**Armoured cable gland for explosion-proof enclosures, M20**

**Who needs it and why**
- Electricians in chemical plants and refineries bring steel-wire-armoured cable into flameproof enclosures.
- The gland must keep an explosion inside, keep water out, hold the cable by its armour and earth that armour.
- Entries often wait months for their cable, so the gland must also shut an empty entry.

**Must fit**
- Enclosure wall: tapped M20 × 1.5-6H, 10 mm thick or more. The gland's thread is 6g, 15 mm long, under a flat shoulder, with at least five turns engaged.
- Cable: inner sheath 9 to 14 mm; armour wire 0.9 to 1.25 mm; 16.5 mm at most over the armour; outer sheath up to 20 mm.
- Installers shrink a sleeve over the cable and the gland's rear end to keep the armour dry. The sleeve must not slip off.

**Targets**
- Length as delivered: 70 mm at most.
- Neighbouring entries are close: stay within a 40 mm circle.
- Mass: 180 g at most.
- Explosion pressure: 15 bar, with a cable or blanked and tightened.
- Enclosure protection: IP68 once installed.
- Service: −60 to +125 °C, outdoors.
- Earth fault: 3 kA for 1 s.
- Installers may tighten to 35 N m.
- A pull on the cable goes through its armour into the enclosure.

**Use on site**
- Two ordinary spanners of one size, no special tools.
- It opens for inspection, and worn seals can be renewed.

**Business**
- 10,000 a year.
- Middle of the market: cost matters, but safety comes first.
- We are a turned-parts shop. There is no budget for dies that shape hot metal, and assembly is by hand at a bench.

# The design

**What the brief comes down to**

One gland has three jobs on one cable: squeeze rubber onto an inner sheath that varies by 5 mm, grip wire that varies by 0.35 mm, and keep the outside watertight wherever the nut ends up. The metal is sized for 35 N m, which is harsher than 15 bar.

**1. One nut does both the sealing and the clamping**

The nut pushes an armour ring, the ring wedges the wires onto a cone, and the cone squeezes the seal in the body.
- A separate nut for the seal would let each be set alone. It needs about five more turns of thread (7.5 mm) and a 5 mm hexagon. That takes the 62 mm gland to 74.5 mm, over the limit.
- A second seal on the outer sheath would keep the armour dry. At the same 15 mm length it makes 77 mm. The installer's shrink sleeve does that job instead, held by a 26.5 mm lip behind the nut's 24 mm neck.

**2. A seal that folds inward from 14 to 9 mm**

Two seals for two cable ranges would need a second mould and could be mixed up on site. So I began with one silicone tube, 20 mm outside, 14 mm bore and 15 mm long. Nitrile stiffens too much at −60 °C.

A flat-ended tube could bow outward into the 24 mm bore around it. So the ends are hollowed 1.5 mm and take the thrust near their outer edge, at a radius of about 9.35 mm. A 1.3 mm groove round the waist leaves a wall centred at 7.85 mm radius. The thrust runs 1.5 mm outside that wall and bends it inward. Pockets of 20.3 mm in the body and cone hold both ends.

**3. A stop that shuts the rubber in**

The cone travels 9.0 mm from its delivered position, six turns of the nut, until its chamfer lands on a 45° stop in the body. On sheaths up to about 11 mm, further torque then goes through metal. On thicker sheaths, spare rubber fills the gap first and the cone halts up to an estimated 2.6 mm short. The clamp then rests on rubber, which stays open until a set of seals lets the cone reach its stop.

**4. Tapers that grip two wire sizes and still let go**

Cone and ring both taper 20° a side. Without wire they stand 0.35 mm apart, so they grip from about 0.4 mm. Wire of 0.9 to 1.25 mm holds the ring 1.6 to 2.6 mm out. A 10° taper would double that 1 mm spread, and would jam: tan 10° = 0.18, below a dry friction of 0.3. Tan 20° = 0.36, so the parts separate for inspection.

**5. A water seal that works wherever the nut stops**

Between a blanked gland and the thickest cable, the nut's final place moves by up to 5.2 mm, so a face gasket cannot work. An O-ring on the body meets a smooth 28.5 mm bore in the nut instead. The groove is 25.3 mm across, leaving 1.6 mm for a 2 mm cord: 20% squeeze. The bore runs 8.7 mm deep, including a 1.2 mm flare. It spans the groove with the cone on its stop, and on the thickest cable still passes the groove's middle by 0.9 mm.

The entry thread alone would let water in at the wall. So a second O-ring, the wall O-ring, lies in a groove 1.5 mm deep in the body's shoulder: 25% squeeze. A plastic washer would creep and slacken the thread; here the shoulder still seats metal to metal.

**6. Brass that carries the fault, and steel for greased threads**

The four jobs of turning, threading, earthing and bearing heat point to leaded brass C360, nickel plated, for body and nut. Plastic would not earth the armour, and stainless steel turns more slowly and tends to seize in threads.
- Thrust at 35 N m, dry friction 0.3: 35,000 / (0.24 + 0.3 × 27.6) = 4.1 kN.
- Cone nose, with the same friction on its 4 mm taper: 4.1 kN / tan 36.7° / 2π / 4 mm = 219 N/mm, which puts about 183 MPa on its 1.2 mm thin end, against a yield of about 310 MPa in brass. By the same sum the ring's skirt, 0.8 mm thin under the thickest wire, sees about 280 MPa. Greased at friction 0.2, the thrust rises to 6.1 kN and the nose to about 330 MPa, past brass's yield. Only the O-rings are greased, but installers may grease the thread too, and a slippery grease can halve that 0.2. The thrust is then 35,000 / (0.24 + 0.1 × 27.6) = 11.7 kN and the skirt sees 11.7 kN / tan 25.7° / 2π / 4 mm / 0.8 mm, about 1,200 MPa. So cone and ring are of 4340 steel, nickel plated, hardened and tempered to 45 HRC. It yields at about 1,350 MPa, but turns more slowly. At the thinnest that the fits allow, 0.73 mm, the skirt sees about 1,320 MPa, too close on a guessed friction. The cone's shank and the skirt's bore must shrink by 0.4 mm, which thickens the skirt by 0.2 mm. The skirt grows 1,200 / 205,000 × 11.5 = 0.07 mm in radius, within its 0.1 mm clearance in the body.
- The body's stop, on the same greased threads: 11.7 kN / 36.6 mm² / (1 + 0.1) = 291 MPa under the cone's 0.5 mm chamfer. Its tolerance allows 0.3 mm, which leaves 22.1 mm² and 480 MPa, past brass's yield. The chamfer must grow to 1 mm, with the stop moved 0.5 mm toward the nut to keep the cone's place: then 184 MPa at worst.
- Entry thread relief, 18 mm outside and 15.5 mm bore, if it takes the whole torque: 35,000 × 9 / 4,639 = 68 MPa in shear. Greased at friction 0.1, the thread also pulls it with 35,000 / (0.24 + 0.1 × 23.6) = 13.5 kN, or 205 MPa; the two together make about 236 MPa.
- The same 65.8 mm² section at 3 kA for 1 s: (45.6 A/mm²)² × 66 nΩ·m / 3.2 MJ/m³K = 43 K rise.
- The steel ring, 151 mm² where all the current has left the thickest wires: (19.8 A/mm²)² × 300 nΩ·m / 3.7 MJ/m³K = 32 K rise.

**7. Hexagons that suit close entries and thick spanners**

Both hexagons are 32 mm, with corners turned to 35.5 mm. A 30 mm hexagon is smaller than the nut's 30.5 mm barrel. A 36 mm one has 41.6 mm corners, which must be cut back to fit the circle, and it wastes brass. The body's hexagon is only 5 mm thick, but a thicker spanner can overhang the nut's barrel. Leaving the barrel hexagonal would add about 24 g and break the mass limit.

**8. A disc for the empty entry**

A loose stainless disc, 20 mm across and 1.2 mm thick, closes the seal's end and rests in the cone's recess. Finger-tight, the seal only lightly touches the disc, and the O-ring is still uncovered. Six turns shut the rubber in against the disc. The disc is discarded when the cable arrives.

**Making the pieces**
- **Body and nut:** hexagon bar, sawn, turned from both ends, tumbled and plated. This needs no shaping dies. Threads have reliefs and chamfered starts; fits allow for the nickel.
- **Cone and ring:** turned and parted from round steel bar, sent out for hardening and tempering, finish-turned on the fits, tumbled, plated, then baked at once to drive out hydrogen. Thin ends finish in small lands, not knife edges.
- **Seal:** compression moulded, with the parting line in the root of the groove, off the sealing faces.
- **Disc:** blanked from strip and tumbled, so no burr cuts the seal.
- **Bought:** silicone O-rings, 25 × 2 for the nut and 22 × 2 for the wall.

**Bench assembly**
1. Grease the wall O-ring and press it into the body's shoulder.
2. Roll the other O-ring into its groove, then grease it, so that the thread stays dry.
3. Push the seal onto the body's seat.
4. Lay the disc on the seal.
5. Insert the cone, recess first.
6. Set the ring on the cone.
7. Run the nut on by hand until it touches the ring.

**On site**
1. Take the gland apart, discard the disc and fit the seal marked for the inner sheath (the marked set is still to be designed).
2. Screw the body into the wall until its shoulder seats, and thread the sleeve, then the nut, onto the cable.
3. Strip the outer sheath and trim the armour.
4. Slide the ring over the armour and push the cone under the wires.
5. Feed the cable through the seal and tighten, holding the cable against turning. Shrink the sleeve on last.

**Check against the brief**
- **Length, circle, mass:** met, at 62 mm, 35.5 mm and 157 g.
- **Entry thread:** met. A 10 mm wall, threaded right to its inner face, engages 8 mm of full thread, 5.3 turns.
- **Cable sizes:** met for passage. Throat 14.5 mm, cone bore 14.3 mm, ring bore 18 mm, nut mouth 21.5 mm. The seal's 14 mm bore takes the largest sheath with no clearance, so there the rubber must give. Sealing over the whole range is to be tested.
- **15 bar:** to be tested. Estimated rubber pressure is about 3 MPa on a 9 mm sheath and on the disc, twice the need.
- **IP68:** to be tested, first on the thickest cable, where the O-ring has least cover. The wall O-ring seals the entry thread, and needs a flat, smooth face round the hole, at least as wide as the 30 mm shoulder. A face sunk into a rough wall must be 36 mm across, to clear the hexagon's corners.
- **−60 to +125 °C:** suitable materials chosen; sealing in the cold, ageing and rust on the plated steel outdoors to be tested.
- **3 kA for 1 s:** met in the brass and the steel by calculation; the wire contacts are to be tested.
- **35 N m:** met by the metal by calculation on dry threads; on slippery ones missed at the body's stop and not shown for the ring's skirt, until both change as in section 6; missed for sheaths above about 11 mm. On such sheaths it could put an estimated 14 to 40 MPa. The one seal must become a marked set for narrower ranges, each with little enough rubber to let the cone reach its stop; their number and volumes have to be worked out, and each costs a mould. A lower torque is no way out: on greased threads even 15 N m could put 40 × 15 / 35 = 17 MPa there.
- **Cable pull:** the path is through armour, ring, nut and body; holding force to be tested.
- **Sleeve:** the lip is provided; its hold is to be tested.
- **Spanners, opening, renewable seals:** met.
- **No hot-metal dies, hand assembly:** met.
- **10,000 a year:** not shown. Cycle times for 40,000 turned pieces have to be set against the shop's lathe hours.
- **Cost:** not costed; the pieces have to be priced before release.

Weak spots: no slip washer sits under the nut, so it can twist the cable; one must be added if holding the cable proves too little. Rubber and sheath settle, so the nut needs checking at inspections. On the thickest cable the nut keeps just under five full turns. Steel as hard as the ring's can crack under lasting load if zinc-coated armour gets wet against it; that is to be tested.

Open points, not yet in the model that follows:
- **Set of seals:** holds up its release.
- **Wider stop chamfer, thicker ring skirt:** hold it up too.

design.py (build123d, millimetres) builds the pieces and their assembly, and ends with product, the parts list, where each made piece names the folder of its shop programs. Its other words: bodies: what moves as one, the first standing still; joints: a tree, each at 0 in the pose drawn; after: joints that move first; stops: copies that meet at the end of a range; followers: pushed along until they touch; springs: their two ends; order: each copy with the way it comes from, and how far; show: about six seconds of the product at work; stands: false if it is held, hung or bolted down; mounted: what a wall, door or bench holds; comes_out: pulls right out; part_of: the larger machine; yearly: how many are made in a year; spec: the ratings, loads, sizes and flows of such a product; tools: tool points with their payload; tolerances: datums, sizes and fits that matter, by piece.

FILE: design.py
"""Flameproof gland for armoured cable, M20 x 1.5, as delivered: blanked off, nut finger-tight."""
from math import radians, tan

from build123d import *


# Common to body and nut
PITCH = 1.5
JOIN_D = 28  # joining thread, ISO 965 M28 x 1.5, 6H/6g
HEX_AF = 32  # DIN 475 spanner
HEX_D = 35.5  # over the turned corners
BEVEL = tan(radians(30))  # flanks of the hexagons
LEAD_IN, LEAD_OUT = 1, 0.5  # chamfers at the start and the end of a thread
CHAMFER = 0.5
EDGE = 0.3

# Body: z from the tip of the entry thread
ENTRY_D, ENTRY_L = 20, 15  # gland thread, IEC 60423 M20 x 1.5-6g
RELIEF_W = 1.5
BODY_L = 43
SHOULDER_D = 30  # face that seats on the enclosure
BARREL_D = 28.3  # backs the O-ring, 0.2 under the nut's land
BARREL_Z, BARREL_R = 20, 0.5  # back of the hexagon, and the radius there
GROOVE_Z, GROOVE_W, GROOVE_D = 26.5, 2.7, 25.3
PASSAGE_D, PASSAGE_L = 15.5, 23
DRILL_POINT = 140
THROAT_D = 14.5  # passes an inner sheath of 14
SEAT_Z, SEAT_SLOPE = 25.5, tan(radians(15))  # where the seal's crest bears on the conical seat
POCKET_D = 20.3  # holds each end of the seal, in body and cone
RUBBER_R = 0.5  # edges round which the seal flows
GUIDE_D, GUIDE_Z = 24, 30.6  # ends in the cone's 45 degree stop, set well clear of the groove
CORD = 2  # O-rings 25 x 2, and 22 x 2 at the wall
WALL_GROOVE_D, WALL_GROOVE_L = 22.3, 1.5  # in the shoulder; its O-ring seals the entry thread at the wall

# Cable seal, for inner sheaths of 9 to 14, and blanking disc
SEAL_D, SEAL_BORE, SEAL_L = 20, 14, 15
DISH_D, DISH_L = 18.4, 1.5  # hollow ends take the thrust at their outer edge, so that the wall bows inward
WAIST, WAIST_R = 1.3, 1.5  # depth and radius of the groove at which the seal folds onto the sheath
DISC_T = 1.2  # stainless sheet; holds 15 bar once the nut is on its stop

# Armour cone and ring: z from the end toward the enclosure
TAPER = tan(radians(20))
SLIDE_D = GUIDE_D - 0.2  # both slide in the body
CONE_L, CONE_BORE = 12, 14.3
RECESS_L, CONE_FLANGE_T = 2.5, 4  # deep enough for disc and seal, and thick enough for the thrust on the stop
SHANK_D, SHANK_Z = 19.6, 8
RING_L, RING_BORE = 11, 18  # goes over the bared armour, 16.5 at most
RING_FLANGE_D, RING_FLANGE_T = 26, 1.5
SKIRT_BORE = 22.3  # clears armour wire of 1.25 round the shank
SKIRT_L = 1.3  # meets the cone's flange with the tapers 0.35 apart: they grip armour from 0.4
RING_CHAMFER = 1.5  # takes the cut end of the outer sheath

# Cap nut: z from the end toward the enclosure
NUT_D, NUT_L = 30.5, 32.5
NUT_HEX_Z = 19
NECK_D, NECK_Z = 24, 27.3
LIP_D, LIP_T = 26.5, 1.4
LAND_D = 28.5  # smooth bore that squeezes the O-ring by 20%
LAND_L = 8.7  # long enough to keep the thread off the O-ring's groove at the stop
FLARE_D, FLARE_L = 29.6, 1.2  # 0.3 wider than the O-ring, to lead it in
RIM = 0.1  # edge break on thin rims
LEDGE_Z = 24.5
RUNOUT_D, RUNOUT_W = 28.2, 2.5  # relief for the threading tool
MOUTH_D, MOUTH_R = 21.5, 1  # passes an outer sheath of 20

# ISO 286 classes, after plating
FITS = {BARREL_D: "h9", GROOVE_D: "h9", GUIDE_D: "H9", SLIDE_D: "h9", SHANK_D: "js9", SKIRT_BORE: "JS9",
        LAND_D: "H8", NUT_D: "js9"}

# Where the slants end
RELIEF_D = ENTRY_D - 2 * LEAD_IN
BODY_CORNER_Z = (ENTRY_L + (HEX_D - SHOULDER_D) / 2 * BEVEL, BARREL_Z - (HEX_D - SHOULDER_D) / 2 * BEVEL)
NUT_CORNER_Z = (NUT_HEX_Z + (HEX_D - NUT_D) / 2 * BEVEL, NECK_Z - (HEX_D - NECK_D) / 2 * BEVEL)
LIP_ROOT_Z = NUT_L - LIP_T - (LIP_D - NECK_D) / 2 * BEVEL
THROAT_Z = PASSAGE_L + (PASSAGE_D - THROAT_D) / 2 / tan(radians(DRILL_POINT / 2))
CREST_D = SEAL_D - 2 * CHAMFER
SEAT_IN_Z, SEAT_OUT_Z = (SEAT_Z + (d - CREST_D) / 2 * SEAT_SLOPE for d in (THROAT_D, POCKET_D))
POCKET_Z = GUIDE_Z - (GUIDE_D - POCKET_D) / 2
NOSE_D = SHANK_D - 2 * (CONE_L - SHANK_Z) * TAPER
RING_BORE_Z = SKIRT_L + (SKIRT_BORE - RING_BORE) / 2 / TAPER

# The stack along the body
PRELOAD = 0.1  # squeeze at each end of the seal, finger-tight
O_RING_AT = GROOVE_Z + GROOVE_W / 2
WALL_O_RING_AT = ENTRY_L + WALL_GROOVE_L - CORD / 2  # stands 0.5 proud until the shoulder seats
SEAL_AT = SEAT_Z - PRELOAD
DISC_AT = SEAL_AT + SEAL_L - PRELOAD
CONE_AT = DISC_AT + DISC_T - RECESS_L
RING_AT = CONE_AT + CONE_FLANGE_T
NUT_AT = RING_AT + RING_L - LEDGE_Z
# Blanked, or on a sheath of up to 11, the cone's chamfer lands on the stop. A thicker sheath drives the spare
# rubber into the gap between the two, and the cone halts up to 2.6 short; the land then still covers the O-ring.
STOP_AT = GUIDE_Z - (GUIDE_D - SLIDE_D) / 2 - CHAMFER
STROKE = CONE_AT - STOP_AT
RELEASE = BODY_L - NUT_AT - LAND_L  # the nut leaves its thread


def half(*corners):
    """Corners (diameter, z) as points of a half section."""
    return [(d / 2, z) for d, z in corners]


def circles(part, *corners):
    """The round edges of a turned part at these corners (diameter, z)."""
    return [edge for edge in part.edges().filter_by(GeomType.CIRCLE) for d, z in corners
            if abs(edge.radius - d / 2) + abs(edge.arc_center.Z - z) < 0.001]


def make_body():
    relief_z, thread_z = ENTRY_L - RELIEF_W, GROOVE_Z + GROOVE_W
    with BuildPart() as body:
        with BuildSketch(Plane.XZ):  # entry thread, collar, barrel and joining thread
            Polygon(half((0, 0), (ENTRY_D, 0), (ENTRY_D, ENTRY_L), (SHOULDER_D, ENTRY_L),
                         (HEX_D, BODY_CORNER_Z[0]), (HEX_D, BODY_CORNER_Z[1]), (SHOULDER_D, BARREL_Z),
                         (BARREL_D, BARREL_Z), (BARREL_D, GROOVE_Z), (JOIN_D, GROOVE_Z), (JOIN_D, BODY_L),
                         (0, BODY_L)), align=None)
        revolve(axis=Axis.Z)
        with BuildSketch():  # spanner flats
            RegularPolygon(HEX_AF / 2, 6, major_radius=False)
        extrude(amount=BODY_L, mode=Mode.INTERSECT)
        with BuildSketch(Plane.XZ):  # thread relief and O-ring grooves
            with Locations((RELIEF_D / 2, relief_z)):
                Rectangle(LEAD_IN, RELIEF_W, align=Align.MIN)
            with Locations((GROOVE_D / 2, GROOVE_Z)):
                Rectangle(CORD, GROOVE_W, align=Align.MIN)
            with Locations((WALL_GROOVE_D / 2, ENTRY_L)):
                Rectangle(GROOVE_W, WALL_GROOVE_L, align=Align.MIN)
        revolve(axis=Axis.Z, mode=Mode.SUBTRACT)
        with BuildSketch(Plane.XZ):  # passage, throat, seat, pocket, stop and guide bore
            Polygon(half((0, 0), (PASSAGE_D, 0), (PASSAGE_D, PASSAGE_L), (THROAT_D, THROAT_Z),
                         (THROAT_D, SEAT_IN_Z), (POCKET_D, SEAT_OUT_Z), (POCKET_D, POCKET_Z), (GUIDE_D, GUIDE_Z),
                         (GUIDE_D, BODY_L), (0, BODY_L)), align=None)
        revolve(axis=Axis.Z, mode=Mode.SUBTRACT)
        chamfer(circles(body, (ENTRY_D, 0), (JOIN_D, BODY_L)), LEAD_IN)
        chamfer(circles(body, (ENTRY_D, relief_z), (JOIN_D, thread_z)), LEAD_OUT)
        chamfer(circles(body, (PASSAGE_D, 0), (GUIDE_D, BODY_L)), CHAMFER)
        chamfer(circles(body, (BARREL_D, GROOVE_Z)), RIM)
        fillet(circles(body, (BARREL_D, BARREL_Z)), BARREL_R)
        fillet(circles(body, (THROAT_D, SEAT_IN_Z), (POCKET_D, POCKET_Z)), RUBBER_R)
    return body.part


def make_cap_nut():
    runout_z = LEDGE_Z - RUNOUT_W
    with BuildPart() as nut:
        with BuildSketch(Plane.XZ):  # barrel, collar, conical shoulder, neck and lip
            Polygon(half((0, 0), (NUT_D, 0), (NUT_D, NUT_HEX_Z), (HEX_D, NUT_CORNER_Z[0]),
                         (HEX_D, NUT_CORNER_Z[1]), (NECK_D, NECK_Z), (NECK_D, LIP_ROOT_Z),
                         (LIP_D, NUT_L - LIP_T), (LIP_D, NUT_L), (0, NUT_L)), align=None)
        revolve(axis=Axis.Z)
        with BuildSketch():  # spanner flats
            RegularPolygon(HEX_AF / 2, 6, major_radius=False)
        extrude(amount=NUT_L, mode=Mode.INTERSECT)
        with BuildSketch(Plane.XZ):  # sealing land, thread, relief, ledge and mouth
            Polygon(half((0, 0), (FLARE_D, 0), (LAND_D, FLARE_L), (LAND_D, LAND_L),
                         (JOIN_D, LAND_L + (LAND_D - JOIN_D) / 2), (JOIN_D, runout_z), (RUNOUT_D, runout_z),
                         (RUNOUT_D, LEDGE_Z), (MOUTH_D, LEDGE_Z), (MOUTH_D, NUT_L), (0, NUT_L)), align=None)
        revolve(axis=Axis.Z, mode=Mode.SUBTRACT)
        chamfer(circles(nut, (NUT_D, 0)), RIM)
        chamfer(circles(nut, (LIP_D, NUT_L), (MOUTH_D, LEDGE_Z)), EDGE)
        fillet(circles(nut, (MOUTH_D, NUT_L)), MOUTH_R)
    return nut.part


def make_armour_cone():
    with BuildPart() as cone:
        with BuildSketch(Plane.XZ):  # flange, shank and nose
            Polygon(half((0, 0), (SLIDE_D, 0), (SLIDE_D, CONE_FLANGE_T), (SHANK_D, CONE_FLANGE_T),
                         (SHANK_D, SHANK_Z), (NOSE_D, CONE_L), (0, CONE_L)), align=None)
        revolve(axis=Axis.Z)
        with Locations(-Plane.XY):  # cable bore, and the recess that confines the seal's end
            CounterBoreHole(CONE_BORE / 2, POCKET_D / 2, RECESS_L)
        chamfer(circles(cone, (SLIDE_D, 0)), CHAMFER)  # lands on the body's stop
        chamfer(circles(cone, (CONE_BORE, CONE_L)), EDGE)
        fillet(circles(cone, (POCKET_D, 0), (CONE_BORE, RECESS_L)), RUBBER_R)
    return cone.part


def make_armour_ring():
    flange_z = RING_L - RING_FLANGE_T
    with BuildPart() as ring:
        with BuildSketch(Plane.XZ):  # skirt and flange
            Polygon(half((0, 0), (SLIDE_D, 0), (SLIDE_D, flange_z), (RING_FLANGE_D, flange_z),
                         (RING_FLANGE_D, RING_L), (0, RING_L)), align=None)
        revolve(axis=Axis.Z)
        with BuildSketch(Plane.XZ):  # taper that wedges the armour on the cone
            Polygon(half((0, 0), (SKIRT_BORE, 0), (SKIRT_BORE, SKIRT_L), (RING_BORE, RING_BORE_Z),
                         (RING_BORE, RING_L), (0, RING_L)), align=None)
        revolve(axis=Axis.Z, mode=Mode.SUBTRACT)
        chamfer(circles(ring, (RING_BORE, RING_L)), RING_CHAMFER)
        chamfer(circles(ring, (SLIDE_D, 0), (RING_FLANGE_D, RING_L)), RIM)
    return ring.part


def make_cable_seal():
    with BuildPart() as seal:
        with BuildSketch(Plane.XZ):  # sleeve with hollow ends
            Polygon(half((SEAL_BORE, DISH_L), (DISH_D, 0), (SEAL_D, 0), (SEAL_D, SEAL_L), (DISH_D, SEAL_L),
                         (SEAL_BORE, SEAL_L - DISH_L)), align=None)
        revolve(axis=Axis.Z)
        with Locations((0, 0, SEAL_L / 2)):  # groove round the waist
            Torus(SEAL_D / 2 - WAIST + WAIST_R, WAIST_R, mode=Mode.SUBTRACT)
        chamfer(circles(seal, (SEAL_D, 0), (SEAL_D, SEAL_L)), CHAMFER)
    return seal.part


def make_blanking_disc():
    with BuildPart() as disc:  # shuts the gland until a cable is fitted
        with BuildSketch():
            Circle(SEAL_D / 2)
        extrude(amount=DISC_T)
    return disc.part


def make_o_ring():
    with BuildPart() as o_ring:  # as stretched in its groove
        Torus((GROOVE_D + CORD) / 2, CORD / 2)
    return o_ring.part


def make_wall_o_ring():
    with BuildPart() as wall_o_ring:  # as stretched in the shoulder's groove
        Torus((WALL_GROOVE_D + CORD) / 2, CORD / 2)
    return wall_o_ring.part


if __name__ == "__main__":
    lying = Location((0, 0, HEX_AF / 2), (0, -90, 30))
    assembly = Compound(children=[
        lying * make_body(),  # Body-1
        lying * Pos(Z=WALL_O_RING_AT) * make_wall_o_ring(),  # Wall O-ring-1
        lying * Pos(Z=O_RING_AT) * make_o_ring(),  # O-ring-1
        lying * Pos(Z=SEAL_AT) * make_cable_seal(),  # Cable seal-1
        lying * Pos(Z=DISC_AT) * make_blanking_disc(),  # Blanking disc-1
        lying * Pos(Z=CONE_AT) * make_armour_cone(),  # Armour cone-1
        lying * Pos(Z=RING_AT) * make_armour_ring(),  # Armour ring-1
        lying * Pos(Z=NUT_AT) * make_cap_nut(),  # Cap nut-1
    ])


def on_axis(z):
    return [-z, 0, HEX_AF / 2]


def thread(male, d, start, end):
    return {"male": male, "d": d, "pitch": PITCH, "from": [0, 0, start], "to": [0, 0, end]}


def fit(d, z, **more):
    return {"at": [d / 2, 0, z], "size": FITS[d], **more}


BRASS = {"material": "brass C360", "finish": "nickel"}
STEEL = {"material": "steel 4340", "finish": "nickel"}  # hardened and tempered to 45 HRC, baked after plating
INWARD, OUTWARD = [1, 0, 0], [-1, 0, 0]
TURN = 360 / PITCH  # degrees of the nut a millimetre

product = {
    "name": "Explosion-proof armoured cable gland M20",
    "yearly": 10000,
    "pieces": {
        "Body": {"folder": "body", **BRASS, "threads": [thread(True, ENTRY_D, 0, ENTRY_L - RELIEF_W),
                                                        thread(True, JOIN_D, GROOVE_Z + GROOVE_W, BODY_L)]},
        "Cap nut": {"folder": "cap_nut", **BRASS, "threads": [thread(False, JOIN_D, LAND_L, LEDGE_Z - RUNOUT_W)]},
        "Armour cone": {"folder": "armour_cone", **STEEL},
        "Armour ring": {"folder": "armour_ring", **STEEL},
        "Cable seal": {"folder": "cable_seal", "material": "silicone", "finish": "grey rubber"},
        "Blanking disc": {"folder": "blanking_disc", "material": "stainless steel 304", "finish": "stainless steel"},
        "O-ring": {"bought": "ORING 25x2", "material": "silicone", "finish": "black rubber"},
        "Wall O-ring": {"bought": "ORING 22x2", "material": "silicone", "finish": "black rubber"},
    },
    # The disc is loose, and moves with the cone because the seal presses it there
    "bodies": {"body": ["Body-1", "Wall O-ring-1", "O-ring-1", "Cable seal-1"], "nut": ["Cap nut-1"],
               "ring": ["Armour ring-1"], "cone": ["Armour cone-1", "Blanking disc-1"]},
    "joints": [
        {"name": "tighten", "type": "screw", "on": "body", "moves": "nut", "at": on_axis(BODY_L), "axis": INWARD,
         "pitch": PITCH, "range": [-RELEASE * TURN, STROKE * TURN], "comes_out": True},
        {"name": "squeeze", "type": "slide", "on": "body", "moves": "cone", "at": on_axis(CONE_AT), "axis": INWARD,
         "range": [0, STROKE], "comes_out": True},
        # The armour, up to 1.25 thick, holds the ring up to 2.6 off the cone; no cable is drawn
        {"name": "clamp", "type": "slide", "on": "cone", "moves": "ring", "at": on_axis(RING_AT), "axis": INWARD,
         "range": [-RELEASE, 0], "after": {"tighten": -RELEASE * TURN}, "comes_out": True},
    ],
    "stops": [{"joint": "clamp", "at": 0, "between": ["Armour ring-1", "Armour cone-1"]},
              {"joint": "squeeze", "at": STROKE, "between": ["Armour cone-1", "Body-1"]}],
    "followers": [{"joint": "squeeze", "between": ["Armour ring-1", "Cap nut-1"], "toward": -1}],
    "springs": [{"copy": "Cable seal-1", "from": ["body", on_axis(SEAT_Z)], "to": ["cone", on_axis(DISC_AT)]}],
    "order": [
        {"put": ["Body-1"]},
        {"put": ["Wall O-ring-1"], "from": INWARD, "travel": 30},
        *[{"put": [copy], "from": OUTWARD, "travel": 30} for copy in
          ("O-ring-1", "Cable seal-1", "Blanking disc-1", "Armour cone-1", "Armour ring-1", "Cap nut-1")],
    ],
    "show": [{"move": {"tighten": STROKE * TURN}, "seconds": 3}, {"move": {"tighten": 0}, "seconds": 3}],
    "stands": False, "mounted": ["Body-1"], "part_of": "flameproof enclosure",
    "tolerances": {
        "Body": {"general": "ISO 2768-fH", "features": [fit(BARREL_D, (BARREL_Z + GROOVE_Z) / 2),
                                                        fit(GROOVE_D, O_RING_AT), fit(GUIDE_D, CONE_AT)]},
        "Armour cone": {"general": "ISO 2768-fH", "features": [fit(SLIDE_D, RECESS_L), fit(SHANK_D, CONE_L / 2)]},
        "Armour ring": {"general": "ISO 2768-fH", "features": [fit(SLIDE_D, SKIRT_L), fit(SKIRT_BORE, SKIRT_L / 2)]},
        "Cap nut": {"general": "ISO 2768-fH", "features": [fit(NUT_D, LAND_L), fit(LAND_D, LAND_L / 2, ra=0.8)]},
    },
    "spec": {"mates": [["Body-1", "gland M20"]], "size": [NUT_AT + NUT_L, HEX_D, HEX_AF], "grams": 157,
             "swap": {"pull": OUTWARD, "grip": "Cap nut-1", "release": "tighten", "live": False, "tools": True},
             "volts": 1000, "amps": 32, "hz": 50, "ka": 3, "watts_lost": 0,  # the cable's; the gland only earths it
             "ip": 68,  # once the nut and the entry thread are tightened
             "celsius": [-60, 125],
             # The hand works through a spanner
             "work": [{"drive": "tighten", "by": "hand", "out": "squeeze", "travel": STROKE}],
             "loads": [{"in": "Body-1", "bar": 15}, {"joint": "tighten", "newton_metres": 35}]},  # blanked, or on sheaths up to 11
}
